Subject: Motion tables for sway testing, about 30 a year

Hello,

We build test stations for makers of ship-borne antennas and instruments. Each station needs a six-axis electric motion platform, a Stewart platform, that moves the instrument as a ship's deck would. We expect to take 30 a year.

The table must be 1 m square, with a plain top in which we drill our own fixture holes. It carries 150 kg, with the centre of gravity up to 300 mm above the table. From mid-height, one motion at a time, we need ±130 mm surge and sway, ±110 mm heave, and ±12° about each axis. Straight motions should reach 250 mm/s, with accelerations up to 0.5 g. A typical programme heaves ±100 mm every 8 seconds, eight hours a day, 250 days a year, for five years.

At rest the table top should be no higher than 1.25 m, for loading. The base must fit in 2.1 x 1.9 m and weigh no more than 500 kg with everything on it except the load. We place it by crane and fix it to concrete with M16 anchors, at least 80 mm apart. The hall is dry and between 5 and 40 °C, with some dust. Oil on the floor is not acceptable.

If power fails, the table must stay where it is. Our cabinet has the drives: 220 V three-phase, 4.5 kW for the motors in all. The machine should unplug from it at one place. Protective earthing is to follow EN 60204-1.

Our aim is 26,000 euro each, without the cabinet.

We understand that you are a special-machine builder with milling, welding, grinding, sheet-metal work, turning and printing in house, and outside suppliers for forgings, mouldings, castings, extrusions, heat treatment and coatings.

Regards,
Test Systems Purchasing

## Design

**What a ship's motion asks of one leg**

1. **Leg load.** Table, upper seats and upper joints come to about 100 kg. With 150 kg on top, and legs 53.7° above the floor when parked, each leg holds 250 × 9.81 / (6 × 0.806) = 0.5 kN at rest. Side acceleration and the high centre of gravity add to that. I estimate 2 kN at worst, to be tested.

2. **Leg speed.** In a straight motion no leg changes length faster than the table moves, so 250 mm/s is enough.

**Geometry: two levels of three seats**

3. **Joints in pairs.** Six separate joints on each level would need twelve seats. Pairs 122 mm apart need six, with the two levels turned by 60°. The lower pairs lie 780 mm from the middle and the upper ones 360 mm, so the legs lean and resist side forces. The base measures 1,904 x 1,652 mm over feet and lifting eyes.

4. **Stroke.** Full heave of ±130 mm takes each leg from 1,000 to 1,220 mm. I give it 986 to 1,236 mm between buffers, a stroke of 250 mm. Parked, it is 996 mm long and the table top stands at 1,124 mm.

5. **Sloping lower seats.** A parked leg leans inward 34° from upright. The lower fork swings only 30° from square, so a flat seat would fail. A 25° wedge brings the parked angle down to 9°.

**The leg: screw, motor and guide in one line**

6. **Electric screw.** Hydraulics lose to the ban on oil. A motor beside the cylinder would shorten the leg, but adds a belt and a side-hung mass. The height limit leaves room for a motor in line.

7. **Lead.** At 3,000 rpm a 5 mm lead gives 250 mm/s. The motor's 2.39 N m gives 2.39 × 2π × 0.9 / 0.005 = 2.7 kN, and its 7.16 N m peak 8.1 kN. A 10 mm lead would halve the rated thrust to 1.35 kN, and 2 kN on a leg would turn the screw back with 3.2 N m, more than the 2.4 N m that a brake for this size of motor usually holds. Six 750 W motors use the 4.5 kW exactly.

8. **Holding without power.** A leg at 2 kN turns the screw back with at most 2,000 × 0.005 / 2π = 1.6 N m. The motor has a brake that closes when power goes; about 2.4 N m is usual for this size, and the order must ask for it.

9. **Thrust path.** A steel sleeve carries thrust past the motor, so the motor's own bearings see none. Two 7204 angular contact bearings hold the 25 x 5 screw. The hollow rod is 49.9 mm outside and 40 mm inside. Its weakest section, the thread relief at the piston, has 391 mm² and sees 21 MPa at peak.

10. **Cylinder body.** This is an aluminium extrusion, 75 mm square with a 63 mm bore. Keyway, switch slot and screw ports come with the section. At 180 bodies a year, milling them from bar would cost more.

**Joints that swing far and do not bind**

11. **Universal joints.** Ordinary ball-ended rods swing about 15° each way, but at the table the legs already stand 36° off their seats when parked. Each joint is therefore a cross on two taper bearings, with a pin through two needle bearings. At peak each needle bearing carries 4.1 kN of its 12.3 kN.

12. **Swivel.** The piston is keyed, so a leg with a universal joint at each end could not twist. Two taper bearings between rod and upper fork free it.

**Keeping the moving part light**

13. **Aluminium table.** A 25 mm aluminium plate weighs 68 kg; the same in steel would weigh 196 kg. That would take the machine from about 450 to 580 kg, over the limit. The upper seats are aluminium too. The lower seats stand still, so they are cheaper mild steel.

14. **Welded base.** One iron casting almost 2 m wide needs a large pattern for 30 pieces a year. Sawn tube and laser-cut plate need none. The beams are 120 x 80 x 3 mm, the corner posts 240 mm square. Each foot has two 18 mm anchor holes 80 mm apart. Some grease will fall from the legs, so a 2 mm sheet, welded in all round, closes the opening between feet and soles. It makes a drip tray 6 mm deep, and gives the cables that lie in it no new edge to chafe on.

**Cables that follow six legs**

15. Each leg has a power cable, an encoder cable and two switch leads, hanging in loops to connectors in the base's corners. The connectors have three shell sizes, so power, encoder and switch plugs cannot be mixed up. The two legs of a corner use the same sizes, and marks alone would not prevent a swap, which could make a leg run away and crush someone. The connectors of left and right legs are therefore keyed differently, at the cost of six types in stock instead of three. Marks, which the model lacks, must name the corner. As the same keys recur at each corner, the cables must also be too short to reach their like at another. Three bundles leave in one conduit to one plug. The base has its own welded M6 earth stud.

**How the pieces are made**

- Feet, soles, drip tray, pads, gussets, nameplate and shims: laser-cut. Posts and beams: sawn tube. The three pads are faced in one plane after welding and stress relief.
- Wedges: sand-cast iron, with drafted sides and two machined faces.
- Seat plates, cheeks and webs: cut from plate and milled. Table: milled plate, drilled from below in a jig.
- Eye bosses, caps, crosses, pins, washers, forks, flanges, motor plates, necks, retainers, pistons, front caps, bushes and rod ends: turned, then milled or drilled where needed. Journals are ground.
- Races and screw collars: turned, hardened and ground.
- Motor sleeves: turned parts welded to a tube; their seats are cut after welding.
- Cylinder bodies: extruded, sawn, faced, bored, honed and tapped.
- Rods: thick tube, turned, ground, honed and chromed.
- Guide keys: milled acetal. Tip guides: turned acetal. Buffers: cut from rubber sheet.
- Bought: motors, couplings, screws with nuts, bearings, seals, guide rings, switches, magnets, lifting eyes, nipples, breathers, connectors, conduit and fasteners.

**Order of assembly**

1. Weld, machine and paint the base; fit eyes, earth lug and nameplate.
2. Fit wedges, seat plates, cheeks and webs. The web's screws draw the cheeks against their shoulders; the cheeks' own screws are tightened last.
3. Thread the lower crosses through the cheeks; fit caps and shims.
4. Build each leg from the screw outwards: piston, rod, neck, coupling, body, front cap, motor, sleeve, forks.
5. Pin the legs to the lower crosses and prop them.
6. Fit the upper seats to the table, lower it from a hoist, and fit the upper crosses and pins.
7. Connect, grease, test the brakes, set the switches and calibrate the leg zeros.

For service, a leg comes out by its two pins, once the table hangs on a hoist. The ball nut is greased through the body with the table parked.

**Check against the brief**

The model does not yet show some changes needed before release: it lacks the table's earth conductor with its second stud, an outer rim round the base, the connectors' corner marks and the torque of the brakes.

- Table 1 m square, plain top: met. Only 5 mm of metal lies above the twelve M10 holes from below, and 5.6 mm above the six dowel holes, so fixture holes must avoid them.
- 150 kg, centred up to 300 mm above the table, at 0.5 g: to be tested. The estimate is 2 kN a leg against 2.7 kN rated and 8.1 kN peak, but speeding up rotor and screw takes torque as well. That torque, and the leg load over the whole travel, must be worked out first.
- Travel: met, with ±150 mm surge and sway, ±130 mm heave and ±15°, one at a time, where ±130 mm, ±110 mm and ±12° are asked. Measured from parked, the legs move between 4 and 224 mm, and the switches open at -5 and 235 mm.
- 250 mm/s: met; heave reaches 286 mm/s at the top of its travel, where it is slowest.
- Five years' duty: to be tested. The programme makes 1,800 km. The screw's life at a steady 2 kN is (16.9 / 2)³ million turns × 5 mm = 3,000 km. The lives of bearings, seals and guides are not worked out, and must be before release.
- Table height: met, 1,124 mm of the 1,250 mm allowed.
- Floor space: met, 1,904 x 1,652 mm within 2,100 x 1,900 mm.
- Mass: the volumes of its parts give 453 kg, 13 kg of it for the drip tray. That is below 500 kg; to be weighed.
- Crane and M16 anchors: met, three eyes and six holes. An eye takes 453 / 3 = 151 kg on average, about 170 kg at most as the three are not quite evenly spaced, and is rated for 340 kg upright and 240 kg at 45°; the 18 mm holes lie 80 mm apart, as asked. The slings must be long, or hang from a spreader, to clear the table.
- No oil on the floor: not met yet. There is no hydraulic oil, but some grease comes out at the wipers and seals and must be wiped off before it drops. What is missed falls on the base: the lower joints stand over the feet, and the outermost seals of the upper joints lie 429 mm from the middle, or 429 + 150 = 579 mm at full surge, while the soles reach 619 mm. The drip tray holds what falls inside the beams. Beams, soles and feet have no outer rim, so they must be wiped before anything runs over the edge. Wiping alone can't keep the floor clean for certain: soles and feet must get a rim.
- Dust, and 5 to 40 °C: to be tested. The rods have wipers but no bellows.
- Holding without power: not shown yet. A leg at 2 kN needs 1.6 N m, but the motor's data give no brake torque, so the 2.4 N m must be written into its order. To be tested, also for how far the table runs on when power fails at full speed.
- 220 V, 4.5 kW, one plug: met, with 6 × 750 W = 4,500 W and a single trunk plug.
- Earthing: not met yet. The base has its stud, and each motor is earthed by its power cable. The table has no earth conductor of its own, only greased joints, which is a weak spot. Before release, a flexible conductor, sized to EN 60204-1 and slack enough for the full travel, must join its underside to a second stud on the base, as each stud may hold only one protective conductor, and be tested for continuity. Its route between the moving legs, its length and the stud's place have to be worked out first: from parked to full heave the table rises 265 mm. Whether it stands five years of bending, 4.5 million times in the typical programme, must still be checked.
- 26,000 euro: not costed; all parts and hours have still to be priced. The welded base, extruded bodies, rolled screws and standard motors serve it.

The buffers should end every motion before a joint runs out of swing, even if the legs move out of step. The switches open 5 mm before the buffers, and a stop from full speed should take about 3 mm. On the first machine the buffers are to be tried slowly, and the stop at rising speeds up to the full 250 mm/s, with 150 kg on the table.

design.py (build123d, millimetres) builds the pieces and their assembly, and ends with product, the parts list, where each made piece names the folder of its shop programs. Its other words: bodies: what moves as one, the first standing still; joins: how the copies of a body hold; joints: a tree, each at 0 in the pose drawn; stops: copies that meet at the end of a range; loops: pins that close a linkage; couples: gears, screws, belts and cables; cables: drawn only; order: each copy with the way it comes from, and how far; show: about six seconds of the product at work; carries: the load of its use; yearly: how many are made in a year; spec: the ratings, loads, sizes and flows of such a product; drives: what moves each axis; tools: tool points with their payload; unit: two parts of one bought reducer or screw. Part 1 of 3:

FILE: design.py
"""Six-axis electric Stewart platform for 150 kg: six in-line servo cylinders between twelve universal joints."""
from math import cos, dist, hypot, radians, sin, sqrt, tan

from build123d import *


# ---------------------------------------------------------------- standard sizes
PITCH = {3: 0.5, 4: 0.7, 5: 0.8, 6: 1, 8: 1.25, 10: 1.5, 12: 1.75}
TAP_DRILL = {3: 2.5, 5: 4.2, 6: 5, 8: 6.8, 10: 8.5, 12: 10.2}
CLEARANCE = {3: 3.4, 4: 4.5, 5: 5.5, 6: 6.6, 8: 9, 10: 11, 12: 13.5}
COUNTERBORE = {4: 7.5, 5: 9.5, 8: 14, 12: 20}
SCREW_HEAD = {4: (7, 3), 5: (8.5, 4), 6: (10, 5), 8: (13, 6), 10: (16, 8), 12: (18, 10)}  # ISO 4762: head, key
LOW_HEAD = {6: (10, 4, 4)}  # DIN 7984: head, key, height
FINE = 1.5  # pitch of the turned threads
RELIEF = 3  # width of their reliefs
RELIEF_DEPTH = 2.2  # on the diameter
LEAD_IN = 0.5
PILOT_PLAY = 0.05  # comes off a spigot
JOURNAL_PRESS = 0.01  # k5 or k6: a journal is this much larger than its bearing's bore
JOURNAL_PLAY = 0.01  # g6: a journal that only rocks is this much smaller, so that its bearing slides on by hand
CUP_PRESS = 0.04  # a bearing's cup is this much larger than its seat
SEAL_PRESS = 0.2  # ISO 6194: squeezes the 0.5 of rubber on a seal's steel case by a fifth
DOWEL_D, DOWEL_L, DOWEL_HOLE = 8, 30, 17
GREASE_WAY, VENT_WAY = 4, 4
HOOK_D, HOOK_DEPTH, HOOK_ANGLE = 5.2, 6, 150  # for the 5 mm pin of a hook spanner, DIN 1810 B
DRILL_POINT = 0.3  # length of a 118 degree point, in diameters
DRILL_PAST = 2.5  # a blind hole is drilled this much deeper than it is tapped or reamed

# ---------------------------------------------------------------- base
CORNER_R = 810  # from the middle to a pedestal's centre
PEDESTAL, PEDESTAL_WALL, PEDESTAL_ROUND = 240, 5, 10
SOLE_T, FOOT_IN, FOOT_OUT = 8, 180, 220
TRAY_T = 2  # the drip tray's sheet; soles and feet are its rim
TOOLING_D, FOOT_TOOLING, SOLE_TOOLING = 9, [(0, -80), (0, 80)], [(-450, 0), (450, 0)]  # hold foot and sole while their edges are broken; pedestal and beam cover them
BEAM_W, BEAM_H, BEAM_WALL, BEAM_ROUND, MITRE = 120, 80, 3, 6, 60
VENT_D = 6
PAD_T, PAD_EDGE = 20, 1.5
PAD_Z = SOLE_T + BEAM_H
BEAM_R = CORNER_R * cos(radians(MITRE)) + PEDESTAL / 2 * sin(radians(MITRE))
BEAM_L = 2 * CORNER_R * sin(radians(MITRE)) - PEDESTAL * cos(radians(MITRE))
GUSSET_L, GUSSET_H, GUSSET_FLAT, GUSSET_TOE, GUSSET_X = 94, 72, 44, 6, 62
ANCHOR_D, ANCHORS = 18, [(-40, 172), (40, 172)]  # for M16 floor anchors, five diameters apart
EARTH_X, EARTH_STUD, EARTH_LUG = 40, (14, 3, 18), (10, 1.7, 18, 5.5)  # inside the front beam: flange, its height, length; palm, its thickness, reach, barrel
EARTH_WASHER, EARTH_SPRING = (6.4, 12, 1.6), (6.8, 11.8, 1.6)  # ISO 7089; DIN 127 B, pressed flat from 3.2
EARTH_LAYERS = (EARTH_STUD[1], EARTH_LUG[1], EARTH_WASHER[2], EARTH_SPRING[2])  # the lug lies on the bare flange; at 4.5 N m its copper bears about 60 MPa
EYE_AT, BOSS_D, BOSS_H = (-95, 196), 34, 14
NAMEPLATE, NAMEPLATE_T, NAMEPLATE_ROUND, NAMEPLATE_AT, NAMEPLATE_EDGE = (94, 64), 1, 3, (-322, 7), 5
NAMEPLATE_HOLES = [(x * (NAMEPLATE[0] / 2 - NAMEPLATE_EDGE), y * (NAMEPLATE[1] / 2 - NAMEPLATE_EDGE)) for x in (-1, 1) for y in (-1, 1)]

# ---------------------------------------------------------------- wedges, joint seats and table
WEDGE, WEDGE_H, WEDGE_ANGLE = 200, 55, 25
WEDGE_DRAFT = 1  # of the casting's sides
POCKET, POCKET_Y, POCKET_FLOOR, POCKET_ROUND, POCKET_FILLET, POCKET_DRAFT = (132, 146), 8, 16, 16, 6, 2
SPOT_D, SPOT_Z = 22, 14  # seats of the screws' heads
WEDGE_SCREWS = [(x, y) for x in (-45, 45) for y in (-40, 10, 60)]
WEDGE_DOWELS = [(0, -40), (0, 60)]
LOWER_SEAT, UPPER_SEAT = (200, 110), (190, 103)  # width, height
SEAT_L, SEAT_T, REBATE = 200, 20, 3
SEAT_SCREW_EDGE, SEAT_SCREW_Y, SEAT_THREAD = 15, 40, 17.5
DOWEL_SLOT = (DOWEL_D + 0.02, DOWEL_D + 1)  # width, length: it holds a dowel across, and leaves it 0.5 each way along
SLOT_PILOT, SEAT_SLOT_DEPTH = 7.5, 15  # the hole that a slot is milled from; the slot in a seat plate's underside
CHEEK_T, CHEEK_CHAMFER, CHEEK_EDGE, CHEEK_SCREW_X, CHEEK_GRIP = 32, 8, 1, 23, 45
CHEEK_Y, CHEEK_Z = (SEAT_L - CHEEK_T) / 2, SEAT_T - REBATE
WEB_T, WEB_PLAY, TONGUE_H, WEB_SCREW_Z, WEB_THREAD = 18, 0.1, 19, (39, 64), 19
WEB_TOP, WEB_VALLEY, WEB_ROUND, WEB_RELIEF, WEB_RELIEF_OFF = 60, (22, 48), 10, 10, 3
WEB_END_PLAY, WEB_LEAD_IN = 0.06, 1  # f7: comes off the web's length between the cheeks
WEB_END = SEAT_L / 2 - CHEEK_T - WEB_END_PLAY / 2
HEAD_SINK = 8.5  # counterbore for an M8 head
JOINT_X, JOINT_Z = 61, 70  # a joint's centre in its seat
CHEEK_DOWEL_X = 70  # the dowel, in its slot, sets a cheek along its rebate; across it the shoulder alone sets it
BEVEL_R, BEVEL_WAY, BEVEL_ANGLE = 26, 60, 55  # clears the fork's neck inside an upper cheek: from the bore's axis, off the upright, to the face
TABLE, TABLE_T, TABLE_EDGE, TABLE_CORNER, UPPER_R = 1000, 25, 1, 3, 360

# ---------------------------------------------------------------- universal joints
CAP_SQUARE, CAP_ROUND, CAP_FLANGE, CAP_PITCH, CAP_THREAD = 58, 6, 7, 45, 15.5
CAP_SPIGOT, CAP_BOSS, CAP_H, CAP_EDGE = 50, 44, 21, 1
CAP_SEAT, CAP_ROOM, CAP_END = 8, 35, 4
SHIM_T, SHIM_BORE, SHIM_GAP = 1, 51, 0.5  # two halves under each inner cap, picked in steps of 0.05 to take the play out of the taper bearings
CAP_Y = (SEAT_L + SHIM_T) / 2  # from a joint's centre to the flanges of its caps
PIVOT_BEARING = (20, 42, 15, 12)  # 32004: bore, outside, width, cup's width
CROSS_JOURNAL = PIVOT_BEARING[0] - JOURNAL_PLAY
CROSS_SHAFT, CROSS_BALL, CROSS_BELT, CROSS_FLATS = 25, 48, 26, 34
PIVOT_SEAL = (CROSS_SHAFT, 45, 7)
CROSS_SHOULDER = CAP_Y - CAP_SEAT - PIVOT_BEARING[2]
CROSS_END = CROSS_SHOULDER + PIVOT_BEARING[2] + 1
CENTRE_HOLE = 3  # depth of the 60 degree centres on which cross and pin are ground
CROSS_NIPPLE = (CROSS_BALL + CROSS_BELT) / 2 / sqrt(2)  # from the centre to the cone that carries the nipple
NEEDLE, NEEDLE_SINK = (20, 26, 16), 0.3  # HK2016, pressed in by a stepped mandrel that stops on the cross's flat
PIN_BORE, PIN_THREAD, PIN_SHOULDER, PIN_END = 17, 16, 30.5, 41.5
PIN_D = PIN_BORE - JOURNAL_PLAY
RACE_D, RACE_EDGE = NEEDLE[0] - JOURNAL_PLAY, 0.3  # the needles run on it
WASHER_D, WASHER_T, WASHER_PRESS, CROSS_PLAY = 32, 2, 0.04, 0.1  # a thrust washer is pressed flush on each end of the race, and passes a cheek's bore with the cross
RACE_L = CROSS_FLATS + CROSS_PLAY + 2 * WASHER_T
PIN_RELIEF_SLOPE = 1  # the reliefs' flanks run out at 45 degrees, against cracks
PIN_NUT = (32, 7)  # DIN 1804 M16 x 1.5
FORK_D, FORK_EARS, FORK_W, FORK_TIP, FORK_TIP_ROUND = 84, 66, 60, 22, 14
SLOT_PLAY, SLOT_FLARE, SLOT_ROUND = 0.1, (1, 2), 9  # the fork slides over race and washers; the pin's nuts then draw its ears in on the race, with 5 of their 11 kN at most
SLOT_W = RACE_L + SLOT_PLAY
LOWER_SLOT, LOWER_BODY, LOWER_CONE, LOWER_NECK, LOWER_FORK_L = 56, 62, 82, 40, 118
FLANGE_D, FLANGE_T, FLANGE_PCD, FLANGE_PILOT, FLANGE_PILOT_L = 72, 10, 56, 40, 4
CROWN_PILOT, CROWN_PILOT_L, CROWN_SEAT = 20, 4, 69  # the lower fork goes on its flange last, by one M12 from its slot
CROWN_DOWEL, CROWN_DOWEL_X, CROWN_DOWEL_HOLE = (5, 12), 15, 7
UPPER_SLOT, UPPER_BODY, UPPER_CONE, UPPER_NECK, UPPER_FORK_L = 47, 48, 66, 44, 102
SCALLOP_D, SCALLOP_Z = 30, 42  # countersunk into both edges of the upper slot's floor, for the cross's shaft at full swing

# ---------------------------------------------------------------- motor sleeve and neck
SLEEVE_D, SLEEVE_WALL, SLEEVE_L, SLEEVE_END, SLEEVE_SPIGOT = 125, 5, 158, 10, 3
WINDOW_W, WINDOW_Z, WINDOW_ROUND = 48, (18, 150), 7
RING_RECESS, RING_RIM, RING_PCD = 114, 2, 106
RING_OPENING, RING_ROUND, RING_NOTCH, RING_NOTCH_Y = 82, 7, 38, 54.5  # passes the motor and its plugs
PLATE_T, PLATE_HOLE, PLATE_SPIGOT_L, PLATE_SINK, PLATE_GRIP = 16, 30, 3, 5.5, 7
MOTOR_SQUARE, MOTOR_CORNERS, MOTOR_FLANGE_T, MOTOR_PCD = 80, 104, 8, 90  # 750 W servo motor, 80 flange
MOTOR_PILOT, MOTOR_PILOT_L, MOTOR_SHAFT, MOTOR_SHAFT_L = 70, 3, 19, 35
MOTOR_GREY, MOTOR_L, MOTOR_SCALLOP = 120, 150, 25.5
POWER_PLUG, ENCODER_PLUG, PLUG_Y = (36, 32, -58), (24, 18, -134), -52  # width, length, place along the motor
NECK_D, NECK_TOP_D, NECK_L, NECK_BORE, NECK_PCD, NECK_THREAD = 70, 58, 84, 44, 56, 11.5
BLOCK_L, SPIGOT_L, NECK_LIP, NECK_LIP_L = 36, 5, 40, 5
ACCESS_D = 8  # two holes for the key of the coupling's screws
ACCESS_SPOT_D, ACCESS_SPOT_Y = 12, (27, 24)  # their spot faces in the cone, and how far these lie from the axis
COUPLING_D, COUPLING_L, COUPLING_HUB, COUPLING_GAP, CLAMP_X, CLAMP_SEAT = 40, 50, 16, 4, 14, 6
CLAMP_Z = (COUPLING_HUB / 2, COUPLING_L - COUPLING_HUB / 2)

# ---------------------------------------------------------------- cylinder
BODY, BODY_ROUND, BODY_BORE, BODY_L = 75, 5, 63, 370
BODY_PITCH, BODY_THREAD = 56.5, 20  # four M8, as ISO 15552 for a bore of 63
RIB_W, RIB_FOOT, RIB_H = 16, 23, 3.5
FLUTE_W, FLUTE_DEPTH, FLUTE_Y = 5, 1, (-21, 0, 21)
KEYWAY_W, KEYWAY_Y = 10.4, 34.5
SWITCH_SLOT, SWITCH_MOUTH, SWITCH_LIP, SWITCH_DEPTH, SWITCH_L = 6.6, 5, 1.2, 5.2, 28
SWITCH_LAMP = (3, 0.5)
SWITCH_LEAD, TIE_W, TIE_T, TIE_HEAD, TIE_BELOW_BODY = 3, 4.8, 1.3, (6, 8, 8), 26
BODY_NIPPLE_Z = 47  # with the table parked, 5 inside the lower limit, it stands over the guide key's port, and greases the ball nut
BREATHER_Z = 335  # above the key's travel: the cylinder breathes through this filter and the keyway
BODY_PLAY = 0.1  # comes off the guide rings
RIB_Y = BODY / 2 + RIB_H
FRONT_CAP_L, FRONT_CAP_ROOM, PORT_Z = 28, 52, 16.5
BUSH_D, BUSH_L, BUSH_PRESS, WIPER = 56, 18, 0.05, (60, 7)
WIPER_LIP = 3  # stands proud of the front cap
STROKE, EXTENDED, OVERTRAVEL = 250, 10, 5  # from buffer to buffer; parked; from where a limit switch opens to its buffer, of which a stop from full speed takes 3
SWITCH_REACH = 18  # a switch opens this far before the magnet reaches its middle, at 2.8 mT, and stays open into the buffer; it is slid to that point by its lamp
SCREW_D, LEAD, SCREW_L, SCREW_JOURNAL_L, DRIVE_END, DRIVE_END_L, TIP_L = 25, 5, 339, 40, 14, 40, 13  # bearings and lock nut pass over the drive end's key
SCREW_COLLAR, SCREW_COLLAR_EDGE = (20, 28, 8), 0.3  # hardened and ground, between thread and bearings: their shoulder (25.6 at least) and the seal's track
SCREW_COLLAR_NOSE = (26.6, 2)  # leads the collar into the seal from its back
SCREW_SEAL = (SCREW_COLLAR[1], 35, 4)  # in the retainer
SCREW_BEARING, LOCK_NUT = (20, 47, 14), (32, 10)  # two sealed 7204, ground to be paired back to back
RETAINER_D, RETAINER_T, RETAINER_RELIEF, RETAINER_RELIEF_L, RETAINER_HOLE, RETAINER_PINS = 52, 8, 39, 2, 29, (4, 44)
NUT_D, NUT_L, NUT_FLANGE, NUT_FLANGE_T, NUT_FLATS, NUT_PCD = 40, 51, 62, 10, 48, 51  # DIN 69051
NUT_ANGLES, NUT_THREAD = (0, 45, 135, 180, 225, 315), 12.5
BUFFER_T, REAR_BUFFER, FRONT_BUFFER = 8, (RETAINER_HOLE, 40), (53, 60)  # 90 Shore A; each has room to give by half
PISTON_D, PISTON_L, PISTON_THREAD, PISTON_SOCKET = 62, 84, 48, 30
GUIDE_RING, GUIDE_RING_Z, GUIDE_RING_PLAY, GUIDE_RING_GAP = (60, 5.8), (2, 76), 0.2, 3
KEY, KEY_PRESS, KEY_FLOOR, KEY_Z, MAGNET, MAGNET_FLOOR = (10, 28, 7.3), 0.08, 27, 23, (8, 4), 26.6
PISTON_VENT_Z = 48  # airs the inside of the rod
TIP_BEARING, TIP_GUIDE_D, TIP_GUIDE_L = (15, 32, 9), 39.7, 12  # 6002
TIP_LIP, TIP_LIP_L = 31.3, 2  # snaps over the bearing, so that the rod can't drag the guide off
ROD_D, ROD_PLAY, ROD_BORE, ROD_L, ROD_THREAD, ROD_SOCKET, ROD_SET_SCREW = 50, 0.1, 40, 356, 42, 34, 18  # ground outside; bored true to that and honed, for the tip guide
COLLAR_L, SWIVEL_GAP, ROD_END_SPIGOT, SET_GROOVE = 18, 1, 32, (39, 7)
SWIVEL_BEARING, SWIVEL_RIB, SWIVEL_BORE, SWIVEL_THREAD, SWIVEL_THREAD_L = (15, 35, 11.75, 10), 5, 30, 14, 16  # two 30202
SWIVEL_SEAL, SWIVEL_LAND = (25, 37, 5), 6.5  # its lip faces out: it keeps dirt off, and lets spent grease pass
SWIVEL_CAP, SWIVEL_CAP_Z, SWIVEL_WAY = (37, 5), 49, 35.5  # the upper cup drops through the cap's seat and this way to its own
SWIVEL_FEED = 6  # leads the grease up the journal and under the cap, from where it must pass both bearings to the seal
SWIVEL_JOURNAL = SWIVEL_BEARING[0] - JOURNAL_PLAY
SWIVEL_L = 2 * SWIVEL_BEARING[2] + SWIVEL_RIB
SWIVEL_SEAT = UPPER_FORK_L + SWIVEL_GAP - SWIVEL_LAND - SWIVEL_BEARING[2]  # the lower cup's shoulder in the fork
NIPPLE_THREAD = 7.5
CONNECTOR_SIZES = [(22, 90, 14), (19, 76, 12), (16, 64, 10)]  # ring, length, nuts; power, encoder and switches each have a shell of their own, so none mates with another
CONDUIT_D, CONDUIT_ROOT, CONDUIT_BORE, CONDUIT_PITCH, HARNESS_D = 55, 49, 46, 9, 40
TRUNK_PLUG, GLAND_D, GLAND_L, GLAND_RIB, GLAND_BARB = (100, 120, 60), 59, 25, 6, 0.5  # the gland's rib snaps behind the conduit's last crest

# Stations along a leg, from the centre of its lower joint
TUBE_Z = LOWER_FORK_L + SLEEVE_END
RING_Z = TUBE_Z + SLEEVE_L
MOTOR_Z = RING_Z + SLEEVE_END
NECK_Z = MOTOR_Z + PLATE_T
COUPLING_Z = NECK_Z + COUPLING_GAP
BEARING_Z = NECK_Z + NECK_L + NECK_LIP_L
SCREW_Z = BEARING_Z + 2 * SCREW_BEARING[2]
BODY_Z = NECK_Z + NECK_L + BLOCK_L
FRONT_CAP_Z = BODY_Z + BODY_L
PISTON_Z = SCREW_Z + RETAINER_T + BUFFER_T + NUT_FLANGE_T + EXTENDED
GREASE_Z = BODY_Z + BODY_NIPPLE_Z - PISTON_Z  # of the grease way through key, piston and nut, from the piston's underside
ROD_Z = PISTON_Z + PISTON_L - PISTON_SOCKET
COLLAR_Z = ROD_Z + ROD_L
LEG_L = COLLAR_Z + COLLAR_L + SWIVEL_GAP + UPPER_FORK_L


# ---------------------------------------------------------------- sections of the turned pieces: (diameter, z)
def chamfered(corners):
    """The line through corners (d, z) or (d, z, chamfer); the first and the last only give directions."""
    line = []
    for before, (d, z, *size), after in zip(corners, corners[1:], corners[2:]):
        for other in (before, after) if size else ():
            part = size[0] / dist((d / 2, z), (other[0] / 2, other[1]))
            line.append((d + (other[0] - d) * part, z + (other[1] - z) * part))
        line += [] if size else [(d, z)]
    return line


def outside(*corners):
    return chamfered([(0, corners[0][1]), *corners, (0, corners[-1][1])])


def inside(*corners):
    return chamfered([(2 * corners[0][0], corners[0][1]), *corners, (2 * corners[-1][0], corners[-1][1])])


def disc(d, z0, z1, edge=LEAD_IN):
    return outside((d, z0, edge), (d, z1, edge))


def bore(d, z0, z1, edge=LEAD_IN):
    return inside((d, z0, edge), (d, z1, edge))


def fork_outside(body, cone, neck, *shank):
    return outside((FORK_D, -FORK_TIP), (FORK_D, body), (neck, cone), *shank)


BOSS_OUTSIDE = disc(BOSS_D, 0, BOSS_H)
CAP_BLANK = (CAP_SQUARE - 2 * CAP_ROUND) * sqrt(2) + 2 * CAP_ROUND + 1
CAP_OUTSIDE = outside((CAP_SPIGOT - PILOT_PLAY, -CHEEK_T, LEAD_IN), (CAP_SPIGOT - PILOT_PLAY, 0), (CAP_BLANK, 0), (CAP_BLANK, CAP_FLANGE), (CAP_BOSS, CAP_FLANGE), (CAP_BOSS, CAP_H, 1.5))
PIVOT_SEAT, NEEDLE_SEAT, SWIVEL_CUP_SEAT = (bearing[1] - CUP_PRESS for bearing in (PIVOT_BEARING, NEEDLE, SWIVEL_BEARING))
CAP_SEAL_Z = LEAD_IN + PIVOT_SEAL[2] - CHEEK_T
CAP_INSIDE = inside((PIVOT_SEAL[1], -CHEEK_T, LEAD_IN), (PIVOT_SEAL[1], CAP_SEAL_Z), (PIVOT_SEAT, CAP_SEAL_Z, LEAD_IN), (PIVOT_SEAT, -CAP_SEAT), (CAP_ROOM, -CAP_SEAT), (CAP_ROOM, CAP_H - CAP_END))
CROSS_HALF = [(CROSS_BALL, CROSS_BELT / 2), (CROSS_SHAFT, (CROSS_BELT + CROSS_BALL - CROSS_SHAFT) / 2), (CROSS_SHAFT, CROSS_SHOULDER, LEAD_IN), (CROSS_JOURNAL, CROSS_SHOULDER), (CROSS_JOURNAL, CROSS_END, 1)]
CROSS_OUTSIDE = outside(*[(d, -z, *edge) for d, z, *edge in CROSS_HALF[::-1]], *CROSS_HALF)
PIN_OUTSIDE = outside((PIN_THREAD, -PIN_END, 1), (PIN_THREAD, -PIN_SHOULDER), (PIN_D, -PIN_SHOULDER, 0.3), (PIN_D, PIN_SHOULDER, 0.3), (PIN_THREAD, PIN_SHOULDER), (PIN_THREAD, PIN_END, 1))
RACE_OUTSIDE, RACE_INSIDE = disc(RACE_D, 0, RACE_L, RACE_EDGE), bore(PIN_BORE, 0, RACE_L, RACE_EDGE)
WASHER_OUTSIDE, WASHER_INSIDE = disc(WASHER_D, 0, WASHER_T), bore(RACE_D - WASHER_PRESS, 0, WASHER_T, RACE_EDGE)
PIN_RELIEFS = [(PIN_THREAD - RELIEF_DEPTH, z, z + RELIEF) for z in (-PIN_SHOULDER - RELIEF, PIN_SHOULDER)]
LOWER_FORK_OUTSIDE = fork_outside(LOWER_BODY, LOWER_CONE, LOWER_NECK)
LOWER_FORK_INSIDE = inside((COUNTERBORE[12], -FORK_TIP), (COUNTERBORE[12], CROWN_SEAT), (CLEARANCE[12], CROWN_SEAT), (CLEARANCE[12], LOWER_CONE - CROWN_PILOT_L - 0.5),
                           (CROWN_PILOT, LOWER_CONE - CROWN_PILOT_L - 0.5), (CROWN_PILOT, LOWER_CONE, LEAD_IN))
FLANGE_L, FLANGE_THREAD = LOWER_FORK_L - LOWER_CONE, 25
FLANGE_OUTSIDE = outside((CROWN_PILOT - PILOT_PLAY, -CROWN_PILOT_L, LEAD_IN), (CROWN_PILOT - PILOT_PLAY, 0), (LOWER_NECK, 0), (LOWER_NECK, FLANGE_L - FLANGE_T), (FLANGE_D, FLANGE_L - FLANGE_T, LEAD_IN),
                         (FLANGE_D, FLANGE_L, LEAD_IN), (FLANGE_PILOT - PILOT_PLAY, FLANGE_L), (FLANGE_PILOT - PILOT_PLAY, FLANGE_L + FLANGE_PILOT_L, LEAD_IN))
UPPER_FORK_OUTSIDE = fork_outside(UPPER_BODY, UPPER_CONE, UPPER_NECK, (UPPER_NECK, UPPER_FORK_L, LEAD_IN))
UPPER_CUP_Z, SWIVEL_SEAL_Z = SWIVEL_SEAT - SWIVEL_RIB - SWIVEL_BEARING[3], UPPER_FORK_L - SWIVEL_SEAL[2]
UPPER_FORK_INSIDE = inside((SWIVEL_CAP[0] + 2 * LEAD_IN, -FORK_TIP), (SWIVEL_CAP[0] + 2 * LEAD_IN, SWIVEL_CAP_Z - 1), (SWIVEL_CAP[0], SWIVEL_CAP_Z),
                           (SWIVEL_CAP[0], SWIVEL_CAP_Z + SWIVEL_CAP[1]), (SWIVEL_WAY, SWIVEL_CAP_Z + SWIVEL_CAP[1]), (SWIVEL_WAY, UPPER_CUP_Z - 1), (SWIVEL_CUP_SEAT, UPPER_CUP_Z),
                           (SWIVEL_CUP_SEAT, SWIVEL_SEAT - SWIVEL_RIB), (SWIVEL_BORE, SWIVEL_SEAT - SWIVEL_RIB), (SWIVEL_BORE, SWIVEL_SEAT), (SWIVEL_CUP_SEAT, SWIVEL_SEAT),
                           (SWIVEL_CUP_SEAT, SWIVEL_SEAL_Z, 0.3), (SWIVEL_SEAL[1], SWIVEL_SEAL_Z), (SWIVEL_SEAL[1], UPPER_FORK_L, LEAD_IN))
SLEEVE_BORE = SLEEVE_D - 2 * SLEEVE_WALL
SLEEVE_PLUG = SLEEVE_BORE - 0.4
SLEEVE_OUTSIDE, SLEEVE_INSIDE = disc(SLEEVE_D, 0, SLEEVE_L), bore(SLEEVE_BORE, 0, SLEEVE_L)
FLOOR_OUTSIDE = outside((SLEEVE_D, 0, 1), (SLEEVE_D, SLEEVE_END, LEAD_IN), (SLEEVE_PLUG, SLEEVE_END), (SLEEVE_PLUG, SLEEVE_END + SLEEVE_SPIGOT, LEAD_IN))
FLOOR_INSIDE = inside((FLANGE_PILOT, 0, LEAD_IN), (FLANGE_PILOT, SLEEVE_END + SLEEVE_SPIGOT))
RING_OUTSIDE = outside((SLEEVE_PLUG, -SLEEVE_SPIGOT, LEAD_IN), (SLEEVE_PLUG, 0), (SLEEVE_D, 0, LEAD_IN), (SLEEVE_D, SLEEVE_END + RING_RIM, LEAD_IN))
RING_INSIDE = inside((RING_OPENING - 2, -SLEEVE_SPIGOT), (RING_OPENING - 2, SLEEVE_END), (RING_RECESS, SLEEVE_END), (RING_RECESS, SLEEVE_END + RING_RIM, LEAD_IN))
PLATE_OUTSIDE = outside((RING_RECESS - PILOT_PLAY, 0, LEAD_IN), (RING_RECESS - PILOT_PLAY, RING_RIM + 0.2), (SLEEVE_D, RING_RIM + 0.2, LEAD_IN), (SLEEVE_D, PLATE_T, 1),
                        (NECK_BORE - PILOT_PLAY, PLATE_T), (NECK_BORE - PILOT_PLAY, PLATE_T + PLATE_SPIGOT_L, LEAD_IN))
PLATE_INSIDE = inside((MOTOR_PILOT, 0, LEAD_IN), (MOTOR_PILOT, MOTOR_PILOT_L + 0.5), (PLATE_HOLE, MOTOR_PILOT_L + 0.5), (PLATE_HOLE, PLATE_T + PLATE_SPIGOT_L))
BLOCK_BLANK = (BODY - 2 * BODY_ROUND) * sqrt(2) + 2 * BODY_ROUND + 1
NECK_TOP, NECK_SEAT = NECK_L + BLOCK_L + SPIGOT_L, SCREW_Z - NECK_Z - RELIEF
NECK_OUTSIDE = outside((NECK_D, 0), (NECK_TOP_D, NECK_L), (BLOCK_BLANK, NECK_L), (BLOCK_BLANK, NECK_L + BLOCK_L), (BODY_BORE - PILOT_PLAY, NECK_L + BLOCK_L), (BODY_BORE - PILOT_PLAY, NECK_TOP, LEAD_IN))
NECK_INSIDE = inside((NECK_BORE, 0, LEAD_IN), (NECK_BORE, NECK_L), (NECK_LIP, NECK_L), (NECK_LIP, NECK_L + NECK_LIP_L), (SCREW_BEARING[1], NECK_L + NECK_LIP_L),
                     (SCREW_BEARING[1], NECK_SEAT, LEAD_IN), (RETAINER_D, NECK_SEAT), (RETAINER_D, NECK_TOP, 0.3))
NECK_RELIEF = (RETAINER_D + 0.4, NECK_SEAT, NECK_SEAT + RELIEF)
RETAINER_OUTSIDE = disc(RETAINER_D, 0, RETAINER_T, 1)
RETAINER_INSIDE = inside((RETAINER_RELIEF, 0), (RETAINER_RELIEF, RETAINER_RELIEF_L), (SCREW_SEAL[1], RETAINER_RELIEF_L, 0.3), (SCREW_SEAL[1], RETAINER_RELIEF_L + SCREW_SEAL[2]),
                         (RETAINER_HOLE, RETAINER_RELIEF_L + SCREW_SEAL[2]), (RETAINER_HOLE, RETAINER_T))
SCREW_COLLAR_TRACK = SCREW_COLLAR[2] - SCREW_COLLAR_NOSE[1]
SCREW_COLLAR_OUTSIDE = outside((SCREW_COLLAR[1], 0, SCREW_COLLAR_EDGE), (SCREW_COLLAR[1], SCREW_COLLAR_TRACK), (SCREW_COLLAR_NOSE[0], SCREW_COLLAR[2]))
SCREW_COLLAR_INSIDE = bore(SCREW_COLLAR[0], 0, SCREW_COLLAR[2], SCREW_COLLAR_EDGE)
BODY_INSIDE = bore(BODY_BORE, 0, BODY_L, 1)
FRONT_CAP_OUTSIDE = outside((BODY_BORE - PILOT_PLAY, -SPIGOT_L, LEAD_IN), (BODY_BORE - PILOT_PLAY, 0), (BLOCK_BLANK, 0), (BLOCK_BLANK, FRONT_CAP_L))
FRONT_CAP_INSIDE = inside((BUSH_D, -SPIGOT_L, LEAD_IN), (BUSH_D, BUSH_L - SPIGOT_L), (FRONT_CAP_ROOM, BUSH_L - SPIGOT_L), (FRONT_CAP_ROOM, FRONT_CAP_L - WIPER[1]),
                          (WIPER[0], FRONT_CAP_L - WIPER[1]), (WIPER[0], FRONT_CAP_L, LEAD_IN))
BUSH_OUTSIDE, BUSH_INSIDE = disc(BUSH_D + BUSH_PRESS, 0, BUSH_L), bore(ROD_D, 0, BUSH_L)
PISTON_OUTSIDE = disc(PISTON_D, 0, PISTON_L)
PISTON_INSIDE = inside((NUT_D, 0, LEAD_IN), (NUT_D, PISTON_L - PISTON_SOCKET), (PISTON_THREAD, PISTON_L - PISTON_SOCKET), (PISTON_THREAD, PISTON_L, 0.3))
PISTON_RELIEF = (PISTON_THREAD + 0.4, PISTON_L - PISTON_SOCKET, PISTON_L - PISTON_SOCKET + RELIEF)
PISTON_GROOVES = [(GUIDE_RING[0], z, z + GUIDE_RING[1]) for z in GUIDE_RING_Z]
TIP_GUIDE_OUTSIDE = disc(TIP_GUIDE_D, -TIP_LIP_L, TIP_GUIDE_L, 1)
TIP_GUIDE_INSIDE = inside((TIP_LIP, -TIP_LIP_L, 1), (TIP_LIP, TIP_BEARING[2]), (TIP_BEARING[1] - 4, TIP_BEARING[2]), (TIP_BEARING[1] - 4, TIP_GUIDE_L))
TIP_SEAT = (TIP_BEARING[1], 0, TIP_BEARING[2])
ROD_OUTSIDE = outside((PISTON_THREAD, 0, 1), (PISTON_THREAD, PISTON_SOCKET + 1), (ROD_D - ROD_PLAY, PISTON_SOCKET + 1), (ROD_D - ROD_PLAY, ROD_L, 1))
ROD_INSIDE = inside((ROD_BORE, 0, LEAD_IN), (ROD_BORE, ROD_L - ROD_SOCKET - RELIEF), (ROD_THREAD, ROD_L - ROD_SOCKET - RELIEF), (ROD_THREAD, ROD_L, 0.3))
ROD_RELIEF = (PISTON_THREAD - RELIEF_DEPTH, PISTON_SOCKET + 1 - RELIEF, PISTON_SOCKET + 1)
ROD_INNER_RELIEF = (ROD_THREAD + 0.4, ROD_L - ROD_SOCKET - RELIEF, ROD_L - ROD_SOCKET)
JOURNAL_Z = COLLAR_L + SWIVEL_LAND
JOURNAL_TOP = JOURNAL_Z + SWIVEL_L
ROD_END_TOP = JOURNAL_TOP + SWIVEL_THREAD_L
SWIVEL_FEED_Z = (COLLAR_L - SWIVEL_FEED) / 2
ROD_END_OUTSIDE = outside((ROD_THREAD, -ROD_END_SPIGOT, 1), (ROD_THREAD, 0), (UPPER_NECK, 0), (UPPER_NECK, COLLAR_L, LEAD_IN), (SWIVEL_SEAL[0], COLLAR_L), (SWIVEL_SEAL[0], JOURNAL_Z, 1),
                          (SWIVEL_JOURNAL, JOURNAL_Z), (SWIVEL_JOURNAL, JOURNAL_TOP - RELIEF, 0.3), (SWIVEL_THREAD, JOURNAL_TOP - RELIEF), (SWIVEL_THREAD, ROD_END_TOP, 1))
ROD_END_GROOVES = [(SET_GROOVE[0], -ROD_SET_SCREW - SET_GROOVE[1] / 2, -ROD_SET_SCREW + SET_GROOVE[1] / 2), (ROD_THREAD - RELIEF_DEPTH, -RELIEF, 0),
                   (SWIVEL_THREAD - RELIEF_DEPTH, JOURNAL_TOP - RELIEF, JOURNAL_TOP)]

# ---------------------------------------------------------------- hole patterns and outlines
UP, DOWN = (Align.CENTER, Align.CENTER, Align.MIN), (Align.CENTER, Align.CENTER, Align.MAX)


def circle_of(pcd, angles):
    return [(pcd / 2 * cos(radians(a)), pcd / 2 * sin(radians(a))) for a in angles]


def grid_of(x, y):
    return [(-x, -y), (x, -y), (x, y), (-x, y)]


FLANGE_HOLES = circle_of(FLANGE_PCD, range(0, 360, 60))
RING_HOLES = circle_of(RING_PCD, range(0, 360, 60))
NECK_HOLES = circle_of(NECK_PCD, range(30, 360, 60))
MOTOR_HOLES = circle_of(MOTOR_PCD, range(45, 360, 90))
NUT_HOLES = circle_of(NUT_PCD, NUT_ANGLES)
RETAINER_HOLES = circle_of(RETAINER_PINS[1], range(0, 360, 90))
BODY_HOLES = grid_of(BODY_PITCH / 2, BODY_PITCH / 2)
CAP_HOLES = grid_of(CAP_PITCH / 2, CAP_PITCH / 2)
CHEEK_HOLES = grid_of(CHEEK_SCREW_X, CHEEK_Y)
CHEEK_DOWELS = [(CHEEK_DOWEL_X, -CHEEK_Y), (-CHEEK_DOWEL_X, CHEEK_Y)]
SHIM_HOLES = CAP_HOLES[2:]
UPPER_SEAT_ANGLES = (60, 180, 300)
SLOPE = Pos(0, 0, WEDGE_H) * Rot(WEDGE_ANGLE, 0, 0)


def seat_screws(seat):
    return grid_of(seat[0] / 2 - SEAT_SCREW_EDGE, SEAT_SCREW_Y)


def seat_dowels(seat):
    return [(side * (seat[0] / 2 - SEAT_SCREW_EDGE), 0) for side in (-1, 1)]


def under_table(holes):
    """The holes of the three upper seats, as they lie in the table."""
    return [tuple((Rot(0, 0, a) * Pos(x, UPPER_R + y)).position)[:2] for a in UPPER_SEAT_ANGLES for x, y in holes]


def cheek_outline(seat):
    half, top = seat[0] / 2, seat[1] - CHEEK_Z
    return [(-half, 0), (half, 0), (half, top - CHEEK_CHAMFER), (half - CHEEK_CHAMFER, top), (CHEEK_CHAMFER - half, top), (-half, top - CHEEK_CHAMFER)]


def bevel(side):
    """A place on an upper cheek's bevel: z points out of the metal."""
    return Pos(side * JOINT_X, JOINT_Z - CHEEK_Z) * Rot(0, 0, -side * BEVEL_WAY) * Pos(0, BEVEL_R) * Rot(180 + BEVEL_ANGLE, 0, 0)


def shim_outline():
    half, notch = CAP_SQUARE / 2, SHIM_BORE / 2
    side = [(notch, notch, CAP_SPIGOT / 2), (notch, SHIM_GAP / 2), (half, SHIM_GAP / 2), (half, half, CAP_ROUND)]
    return side + [(-x, *rest) for x, *rest in side[::-1]]


def web_outline(seat):
    """Corners (y, z) or (y, z, radius): a saddle whose two tongues lie in the cheeks."""
    top = seat[1]
    half = [(WEB_END - WEB_LEAD_IN, SEAT_T), (WEB_END, SEAT_T + WEB_LEAD_IN), (WEB_END, top - TONGUE_H), (SEAT_L / 2, top - TONGUE_H), (SEAT_L / 2, top), (WEB_TOP, top), (*WEB_VALLEY, WEB_ROUND)]
    return half + [(-y, *rest) for y, *rest in half[::-1]]


def web_reliefs(seat):
    return [(side * (WEB_END + WEB_RELIEF_OFF), seat[1] - TONGUE_H - WEB_RELIEF_OFF) for side in (-1, 1)]


def slot_outline(slot, wider=0):
    """Corners (x, z) or (x, z, radius) of a fork's slot, whose mouth flares."""
    half, (out, along) = SLOT_W / 2 + wider, SLOT_FLARE
    side = [(half + 3 * out, -FORK_TIP - 2 * along), (half, along - FORK_TIP), (half, slot + wider, SLOT_ROUND + wider)]
    return side + [(-x, *rest) for x, *rest in side[::-1]]


def ring_opening():
    half, notch = RING_OPENING / 2, RING_NOTCH / 2
    return [(notch, -RING_NOTCH_Y, 4.5), (notch, -half), *[(x, y, RING_ROUND) for x, y in ((half, -half), (half, half), (-half, half), (-half, -half))], (-notch, -half), (-notch, -RING_NOTCH_Y, 4.5)]


def sole_outline():
    return [(side * (BEAM_L / 2 + r * sin(radians(MITRE))), -r * cos(radians(MITRE))) for side, r in ((-1, FOOT_OUT), (1, FOOT_OUT), (1, -FOOT_IN), (-1, -FOOT_IN))]


FOOT_OUTLINE = [(-PEDESTAL / 2, -FOOT_IN), (PEDESTAL / 2, -FOOT_IN), (PEDESTAL / 2, FOOT_OUT), (-PEDESTAL / 2, FOOT_OUT)]
TRAY_OUTLINE = [tuple((Rot(0, 0, a) * Pos(x, CORNER_R - FOOT_IN)).position)[:2] for a in (0, 120, 240) for x in (PEDESTAL / 2, -PEDESTAL / 2)]
GUSSET_OUTLINE = [(0, 0), (GUSSET_L, 0), (GUSSET_L, GUSSET_TOE), (GUSSET_FLAT, GUSSET_H), (0, GUSSET_H)]


# ---------------------------------------------------------------- features that many pieces share
def half_section(line):
    """The face between a line of (diameter, z) and the axis, to be revolved."""
    with BuildSketch(Plane.XZ) as section:
        Polygon((0, line[0][1]), *[(d / 2, z) for d, z in line], (0, line[-1][1]), align=None)
    return section.sketch


def ring_section(*corners):
    """A closed section of (diameter, z), to be revolved."""
    with BuildSketch(Plane.XZ) as section:
        Polygon(*[(d / 2, z) for d, z in corners], align=None)
    return section.sketch


def rounded_outline(corners, plane=Plane.XY):
    with BuildSketch(plane) as outline:
        Polygon(*[corner[:2] for corner in corners], align=None)
        for x, y, radius in (corner for corner in corners if len(corner) == 3):
            fillet(outline.vertices().sort_by_distance((x, y))[0], radius)
    return outline.sketch


def turn(outer, inner=None):
    revolve(half_section(outer), Axis.Z)
    if inner:
        revolve(half_section(inner), Axis.Z, mode=Mode.SUBTRACT)


def band(inner, outer, z0, z1, mode=Mode.ADD):
    revolve(ring_section((inner, z0), (outer, z0), (outer, z1), (inner, z1)), Axis.Z, mode=mode)


def groove(d, z0, z1):
    band(d, 2 * d, z0, z1, Mode.SUBTRACT)


def inner_groove(d, z0, z1):
    revolve(half_section([(d, z0), (d, z1)]), Axis.Z, mode=Mode.SUBTRACT)


def sink(d, depth):
    """A flat-bottomed hole below each current location."""
    Cylinder(d / 2, depth, align=DOWN, mode=Mode.SUBTRACT)


def drilled(d, depth):
    """A blind hole that ends in the drill's point."""
    sink(d, depth)
    with Locations((0, 0, -depth)):
        Cone(0, d / 2, DRILL_POINT * d, align=DOWN, mode=Mode.SUBTRACT)


def tapped(m, depth):
    sink(m, depth)
    sink(TAP_DRILL[m], depth + DRILL_PAST)


def reamed(d, depth):
    sink(d, depth)
    sink(d - 0.2, depth + DRILL_PAST)


def centre_holes(end):
    with Locations(*on_top(end, [(0, 0)]), *below(-end, [(0, 0)])):
        Cone(0, CENTRE_HOLE * tan(radians(30)), CENTRE_HOLE, align=DOWN, mode=Mode.SUBTRACT)


def facing(origin, way):
    """A place on a face: z points out of the metal."""
    return Plane(origin, z_dir=way).location


def on_top(z, holes):
    return [Pos(x, y, z) for x, y in holes]


def below(z, holes):
    return [Pos(x, y, z) * Rot(180, 0, 0) for x, y in holes]


CROSS_NIPPLE_AT = Rot(45, 0, 0) * Pos(0, 0, CROSS_NIPPLE)
CHEEK_DOWEL_AT = facing((CHEEK_DOWEL_X, 0, CHEEK_T / 2), (0, -1, 0))
BODY_NIPPLE_AT, BREATHER_AT = (facing((0, RIB_Y, z), (0, 1, 0)) for z in (BODY_NIPPLE_Z, BREATHER_Z))
PORT_AT = facing((0, BODY / 2, PORT_Z), (0, 1, 0))
COLLAR_NIPPLE_AT = facing((0, UPPER_NECK / 2, COLLAR_L / 2), (0, 1, 0))
SET_SCREW_AT = facing((0, ROD_D / 2, ROD_L - ROD_SET_SCREW), (0, 1, 0))
GLAND_AT = facing((-TRUNK_PLUG[0] / 2, 0, TRUNK_PLUG[2] / 2), (-1, 0, 0))
COLLAR_HOOK_AT, ROD_HOOK_AT = (Rot(0, 0, HOOK_ANGLE) * place for place in (COLLAR_NIPPLE_AT, SET_SCREW_AT))


# ---------------------------------------------------------------- base
def make_foot():
    with BuildPart() as foot:
        extrude(rounded_outline(FOOT_OUTLINE), SOLE_T)
        with Locations(*ANCHORS):
            Hole(ANCHOR_D / 2)
        with Locations(EYE_AT):
            Hole(CLEARANCE[12] / 2)
        with Locations(*FOOT_TOOLING):
            Hole(TOOLING_D / 2)
    return foot.part


def make_sole():
    with BuildPart() as sole:
        extrude(rounded_outline(sole_outline()), SOLE_T)
        with Locations(*SOLE_TOOLING):
            Hole(TOOLING_D / 2)
    return sole.part


def make_drip_tray():
    """Fills the opening between soles and feet."""
    with BuildPart() as tray:
        extrude(rounded_outline(TRAY_OUTLINE), TRAY_T)
    return tray.part


def make_pedestal():
    with BuildPart() as pedestal:
        with BuildSketch():
            RectangleRounded(PEDESTAL, PEDESTAL, PEDESTAL_ROUND)
            RectangleRounded(PEDESTAL - 2 * PEDESTAL_WALL, PEDESTAL - 2 * PEDESTAL_WALL, PEDESTAL_ROUND - PEDESTAL_WALL, mode=Mode.SUBTRACT)
        extrude(amount=BEAM_H)
    return pedestal.part


def make_beam(holes=()):
    slant = BEAM_W * tan(radians(MITRE))
    with BuildPart() as beam:
        with BuildSketch(Plane.YZ):
            RectangleRounded(BEAM_W, BEAM_H, BEAM_ROUND)
            RectangleRounded(BEAM_W - 2 * BEAM_WALL, BEAM_H - 2 * BEAM_WALL, BEAM_ROUND - BEAM_WALL, mode=Mode.SUBTRACT)
        extrude(amount=BEAM_L, both=True)
        with BuildSketch():
            Polygon((-BEAM_L / 2 - slant, -BEAM_W), (BEAM_L / 2 + slant, -BEAM_W), (BEAM_L / 2 - slant, BEAM_W), (slant - BEAM_L / 2, BEAM_W), align=None)
        extrude(amount=BEAM_H, both=True, mode=Mode.INTERSECT)
        with Locations(facing((0, BEAM_W / 2, 0), (0, 1, 0))):
            sink(VENT_D, 2 * BEAM_WALL)
        for x, y in holes:
            with Locations((NAMEPLATE_AT[0] + x, NAMEPLATE_AT[1] + y, BEAM_H / 2)):
                sink(3, 2 * BEAM_WALL)
    return beam.part


def make_front_beam():
    return make_beam(NAMEPLATE_HOLES)


def make_pad():
    with BuildPart() as pad:
        with BuildSketch():
            RectangleRounded(PEDESTAL, PEDESTAL, PEDESTAL_ROUND)
        extrude(amount=PAD_T)
        chamfer(pad.edges().group_by(Axis.Z)[-1], PAD_EDGE)
        with Locations(*WEDGE_SCREWS):
            Hole(12 / 2)
        with Locations(*WEDGE_DOWELS):
            Hole(DOWEL_D / 2)
    return pad.part


def make_gusset():
    with BuildPart() as gusset:
        extrude(rounded_outline(GUSSET_OUTLINE), SOLE_T)
    return gusset.part


def make_eye_boss():
    with BuildPart() as boss:
        turn(BOSS_OUTSIDE)
        Hole(12 / 2)  # M12, for a DIN 580 eye
    return boss.part


def make_nameplate():
    with BuildPart() as plate:
        with BuildSketch():
            RectangleRounded(*NAMEPLATE, NAMEPLATE_ROUND)
        extrude(amount=NAMEPLATE_T)
        with Locations(*NAMEPLATE_HOLES):
            Hole(CLEARANCE[3] / 2)
    return plate.part


# ---------------------------------------------------------------- wedges, joint seats and table
def wedge_casting(stock=0):
    """With stock on the underside and on the slope."""
    foot = WEDGE + 2 * (WEDGE_H + stock) * tan(radians(WEDGE_DRAFT))
    with BuildPart() as casting:
        extrude(rounded_outline(grid_of(foot / 2, foot / 2), Plane.XY.offset(-stock)), 2 * WEDGE_H + 2 * stock, taper=WEDGE_DRAFT)
        with BuildSketch(Plane.XY.offset(POCKET_FLOOR)):
            with Locations((0, POCKET_Y)):
                RectangleRounded(*POCKET, POCKET_ROUND)
        extrude(amount=2 * WEDGE_H, taper=-POCKET_DRAFT, mode=Mode.SUBTRACT)
        fillet(casting.faces().filter_by(Plane.XY).sort_by(Axis.Z)[1].edges(), POCKET_FILLET)
        split(bisect_by=Plane(SLOPE).offset(stock), keep=Keep.BOTTOM)
    return casting.part


def make_wedge():
    casting = wedge_casting()
    with BuildPart() as wedge:
        add(casting)
        with Locations(*on_top(POCKET_FLOOR + POCKET_FILLET, WEDGE_SCREWS)):
            CounterBoreHole(CLEARANCE[12] / 2, SPOT_D / 2, POCKET_FLOOR + POCKET_FILLET - SPOT_Z)
        with Locations(*WEDGE_DOWELS):
            Hole(DOWEL_D / 2)
        with Locations(*[SLOPE * Pos(x, y) for x, y in seat_screws(LOWER_SEAT)]):
            tapped(10, SEAT_THREAD)
        with Locations(*[SLOPE * Pos(x, y) for x, y in seat_dowels(LOWER_SEAT)]):
            reamed(DOWEL_D, DOWEL_HOLE)
    return wedge.part

def seat_plate(seat):
    """One dowel places it by a reamed hole. The other only keeps it from turning, in a slot that points at the first."""
    hole, slot = seat_dowels(seat)
    with BuildPart() as plate:
        Box(seat[0], SEAT_L, SEAT_T, align=UP)
        with Locations((0, -CHEEK_Y, CHEEK_Z), (0, CHEEK_Y, CHEEK_Z)):
            Box(seat[0], CHEEK_T, REBATE, align=UP, mode=Mode.SUBTRACT)
        with Locations(*CHEEK_HOLES):
            Hole(8 / 2)
        with Locations(*seat_screws(seat)):
            Hole(CLEARANCE[10] / 2)
        with Locations(hole):
            Hole(DOWEL_D / 2)
        with Locations(slot):
            Hole(SLOT_PILOT / 2)
        with BuildSketch():
            with Locations(slot):
                SlotOverall(DOWEL_SLOT[1], DOWEL_SLOT[0])
        extrude(amount=SEAT_SLOT_DEPTH, mode=Mode.SUBTRACT)
        with BuildSketch():
            with Locations(*CHEEK_DOWELS):
                SlotOverall(DOWEL_SLOT[1], DOWEL_SLOT[0], rotation=90)
        extrude(amount=SEAT_T, mode=Mode.SUBTRACT)
    return plate.part


def cheek(seat, bevels=()):
    """Lies on its inner face: x across the seat, y up from its foot, z outward."""
    top, centres = seat[1] - CHEEK_Z, [(side * JOINT_X, JOINT_Z - CHEEK_Z) for side in (-1, 1)]
    with BuildPart() as part:
        extrude(rounded_outline(cheek_outline(seat)), CHEEK_T)
        chamfer(part.edges().group_by(Axis.Z)[-1].sort_by(Axis.Y)[1:], CHEEK_EDGE)
        with Locations((0, top)):
            Box(WEB_T, 2 * TONGUE_H, CHEEK_T, align=UP, mode=Mode.SUBTRACT)
        with Locations(*on_top(CHEEK_T, centres)):
            CounterSinkHole(CAP_SPIGOT / 2, CAP_SPIGOT / 2 + LEAD_IN, counter_sink_angle=90)
            with Locations(*CAP_HOLES):
                tapped(6, CAP_THREAD)
        with Locations(*[(0, z - CHEEK_Z, CHEEK_T) for z in WEB_SCREW_Z]):
            CounterBoreHole(CLEARANCE[8] / 2, COUNTERBORE[8] / 2, HEAD_SINK)
        with Locations(*[facing((side * CHEEK_SCREW_X, top, CHEEK_T / 2), (0, 1, 0)) for side in (-1, 1)]):
            CounterBoreHole(CLEARANCE[8] / 2, COUNTERBORE[8] / 2, top - CHEEK_GRIP)
        with Locations(CHEEK_DOWEL_AT):
            reamed(DOWEL_D, DOWEL_HOLE)
        for place in bevels:
            with Locations(place):
                Box(SEAT_L, SEAT_L, CHEEK_T, align=UP, mode=Mode.SUBTRACT)
    return part.part


def web(seat):
    """Lies flat: x along the seat, y up from the seat's underside."""
    with BuildPart() as part:
        extrude(rounded_outline(web_outline(seat)), WEB_T - WEB_PLAY)
        with Locations(*web_reliefs(seat)):
            Hole(WEB_RELIEF / 2)
        with Locations(*[facing((side * WEB_END, z, (WEB_T - WEB_PLAY) / 2), (side, 0, 0)) for side in (-1, 1) for z in WEB_SCREW_Z]):
            tapped(8, WEB_THREAD)
    return part.part


def make_lower_seat_plate():
    return seat_plate(LOWER_SEAT)


def make_lower_cheek():
    return cheek(LOWER_SEAT)


def make_lower_web():
    return web(LOWER_SEAT)


def make_upper_seat_plate():
    return seat_plate(UPPER_SEAT)


def make_upper_cheek():
    return cheek(UPPER_SEAT, [bevel(side) for side in (-1, 1)])


def make_upper_web():
    return web(UPPER_SEAT)


def make_table():
    with BuildPart() as table:
        with BuildSketch():
            RectangleRounded(TABLE, TABLE, TABLE_CORNER)
        extrude(amount=TABLE_T)
        chamfer(table.edges().filter_by(Plane.XY), TABLE_EDGE)
        with Locations(*below(0, under_table(seat_screws(UPPER_SEAT)))):
            tapped(10, SEAT_THREAD)
        with Locations(*below(0, under_table(seat_dowels(UPPER_SEAT)))):
            drilled(DOWEL_D, DOWEL_HOLE)
    return table.part


# ---------------------------------------------------------------- universal joints
def make_bearing_cap():
    with BuildPart() as cap:
        turn(CAP_OUTSIDE, CAP_INSIDE)
        with BuildSketch():
            RectangleRounded(CAP_SQUARE, CAP_SQUARE, CAP_ROUND)
        extrude(amount=CHEEK_T, both=True, mode=Mode.INTERSECT)
        chamfer(cap.faces().filter_by(Plane.XY).sort_by_distance((CAP_PITCH / 2, CAP_PITCH / 2, CAP_FLANGE))[0].outer_wire().edges(), CAP_EDGE)
        with Locations(*CAP_HOLES):
            Hole(CLEARANCE[6] / 2)
    return cap.part


def make_cap_shim():
    """One half: it slides out sideways while the cap stays in its bore."""
    with BuildPart() as shim:
        extrude(rounded_outline(shim_outline()), SHIM_T)
        with Locations(*SHIM_HOLES):
            Hole(CLEARANCE[6] / 2)
    return shim.part


def make_cross():
    """z is the fixed pivot, x the free one."""
    with BuildPart() as cross:
        turn(CROSS_OUTSIDE)
        centre_holes(CROSS_END)
        Box(CROSS_FLATS, 2 * CROSS_BALL, 2 * CROSS_END, mode=Mode.INTERSECT)
        with Locations(*[facing((side * CROSS_FLATS / 2, 0, 0), (side, 0, 0)) for side in (-1, 1)]):
            CounterSinkHole(NEEDLE_SEAT / 2, NEEDLE_SEAT / 2 + LEAD_IN, counter_sink_angle=90)
        with Locations(CROSS_NIPPLE_AT):
            sink(6, NIPPLE_THREAD)
            sink(TAP_DRILL[6], CROSS_NIPPLE)
    return cross.part


def make_fork_pin():
    with BuildPart() as pin:
        turn(PIN_OUTSIDE)
        centre_holes(PIN_END)
        for d, z0, z1 in PIN_RELIEFS:
            revolve(ring_section(*chamfered([(2 * d, z1), (2 * d, z0), (d, z0, PIN_RELIEF_SLOPE), (d, z1, PIN_RELIEF_SLOPE), (2 * d, z1), (2 * d, z0)])), Axis.Z, mode=Mode.SUBTRACT)
    return pin.part


def make_pin_race():
    with BuildPart() as race:
        turn(RACE_OUTSIDE, RACE_INSIDE)
    return race.part


def make_thrust_washer():
    with BuildPart() as washer:
        turn(WASHER_OUTSIDE, WASHER_INSIDE)
    return washer.part


def ears(slot):
    """Squares the turned head of a fork, slots it and bores it along x."""
    length = 2 * LOWER_FORK_L
    outline = [(-FORK_W / 2, -FORK_TIP, FORK_TIP_ROUND), (FORK_W / 2, -FORK_TIP, FORK_TIP_ROUND), (FORK_W / 2, LOWER_CONE), (FORK_D, LOWER_CONE), (FORK_D, length), (-FORK_D, length), (-FORK_D, LOWER_CONE), (-FORK_W / 2, LOWER_CONE)]
    extrude(rounded_outline(outline, Plane.YZ), FORK_D, both=True, mode=Mode.INTERSECT)
    with Locations(*[(side * (FORK_EARS + FORK_D) / 2, 0, LOWER_CONE) for side in (-1, 1)]):
        Box(FORK_D, FORK_D, length, align=DOWN, mode=Mode.SUBTRACT)
    stations = [(-FORK_W / 2, LEAD_IN), (LEAD_IN - FORK_W / 2, 0), (FORK_W / 2 - LEAD_IN, 0), (FORK_W / 2, LEAD_IN)]  # a lead-in along both edges of the slot
    loft([rounded_outline(slot_outline(slot, wider), Plane.XZ.offset(y)) for y, wider in stations], ruled=True, mode=Mode.SUBTRACT)
    with Locations(*[facing((side * FORK_EARS / 2, 0, 0), (side, 0, 0)) for side in (-1, 1)]):
        CounterSinkHole(PIN_BORE / 2, PIN_BORE / 2 + LEAD_IN, counter_sink_angle=90)


def make_lower_fork():
    with BuildPart() as fork:
        turn(LOWER_FORK_OUTSIDE, LOWER_FORK_INSIDE)
        ears(LOWER_SLOT)
        with Locations((CROWN_DOWEL_X, 0, LOWER_CONE)):
            reamed(CROWN_DOWEL[0], CROWN_DOWEL_HOLE)
    return fork.part


def make_fork_flange():
    """Its neck stands on the lower fork's crown at z = 0."""
    with BuildPart() as flange:
        turn(FLANGE_OUTSIDE)
        with Locations(*on_top(FLANGE_L, FLANGE_HOLES)):
            sink(CLEARANCE[6], FLANGE_T)
        with Locations(*below(-CROWN_PILOT_L, [(0, 0)])):
            sink(12, FLANGE_THREAD)
            Hole(TAP_DRILL[12] / 2)
        with Locations(*below(0, [(CROWN_DOWEL_X, 0)])):
            reamed(CROWN_DOWEL[0], CROWN_DOWEL_HOLE)
    return flange.part


def make_upper_fork():
    with BuildPart() as fork:
        turn(UPPER_FORK_OUTSIDE, UPPER_FORK_INSIDE)
        ears(UPPER_SLOT)
        with Locations(*[facing((0, side * FORK_W / 2, SCALLOP_Z), (0, side, 0)) for side in (-1, 1)]):
            Cone(0, SCALLOP_D / 2, SCALLOP_D / 2, align=DOWN, mode=Mode.SUBTRACT)
    return fork.part


# ---------------------------------------------------------------- motor sleeve and neck
def make_sleeve_tube():
    with BuildPart() as tube:
        turn(SLEEVE_OUTSIDE, SLEEVE_INSIDE)
        with BuildSketch(Plane.XZ):
            with Locations((0, sum(WINDOW_Z) / 2)):
                RectangleRounded(WINDOW_W, WINDOW_Z[1] - WINDOW_Z[0], WINDOW_ROUND)
        extrude(amount=SLEEVE_D, mode=Mode.SUBTRACT)
    return tube.part


def make_sleeve_floor():
    with BuildPart() as floor:
        turn(FLOOR_OUTSIDE, FLOOR_INSIDE)
        with Locations(*FLANGE_HOLES):
            Hole(6 / 2)
    return floor.part
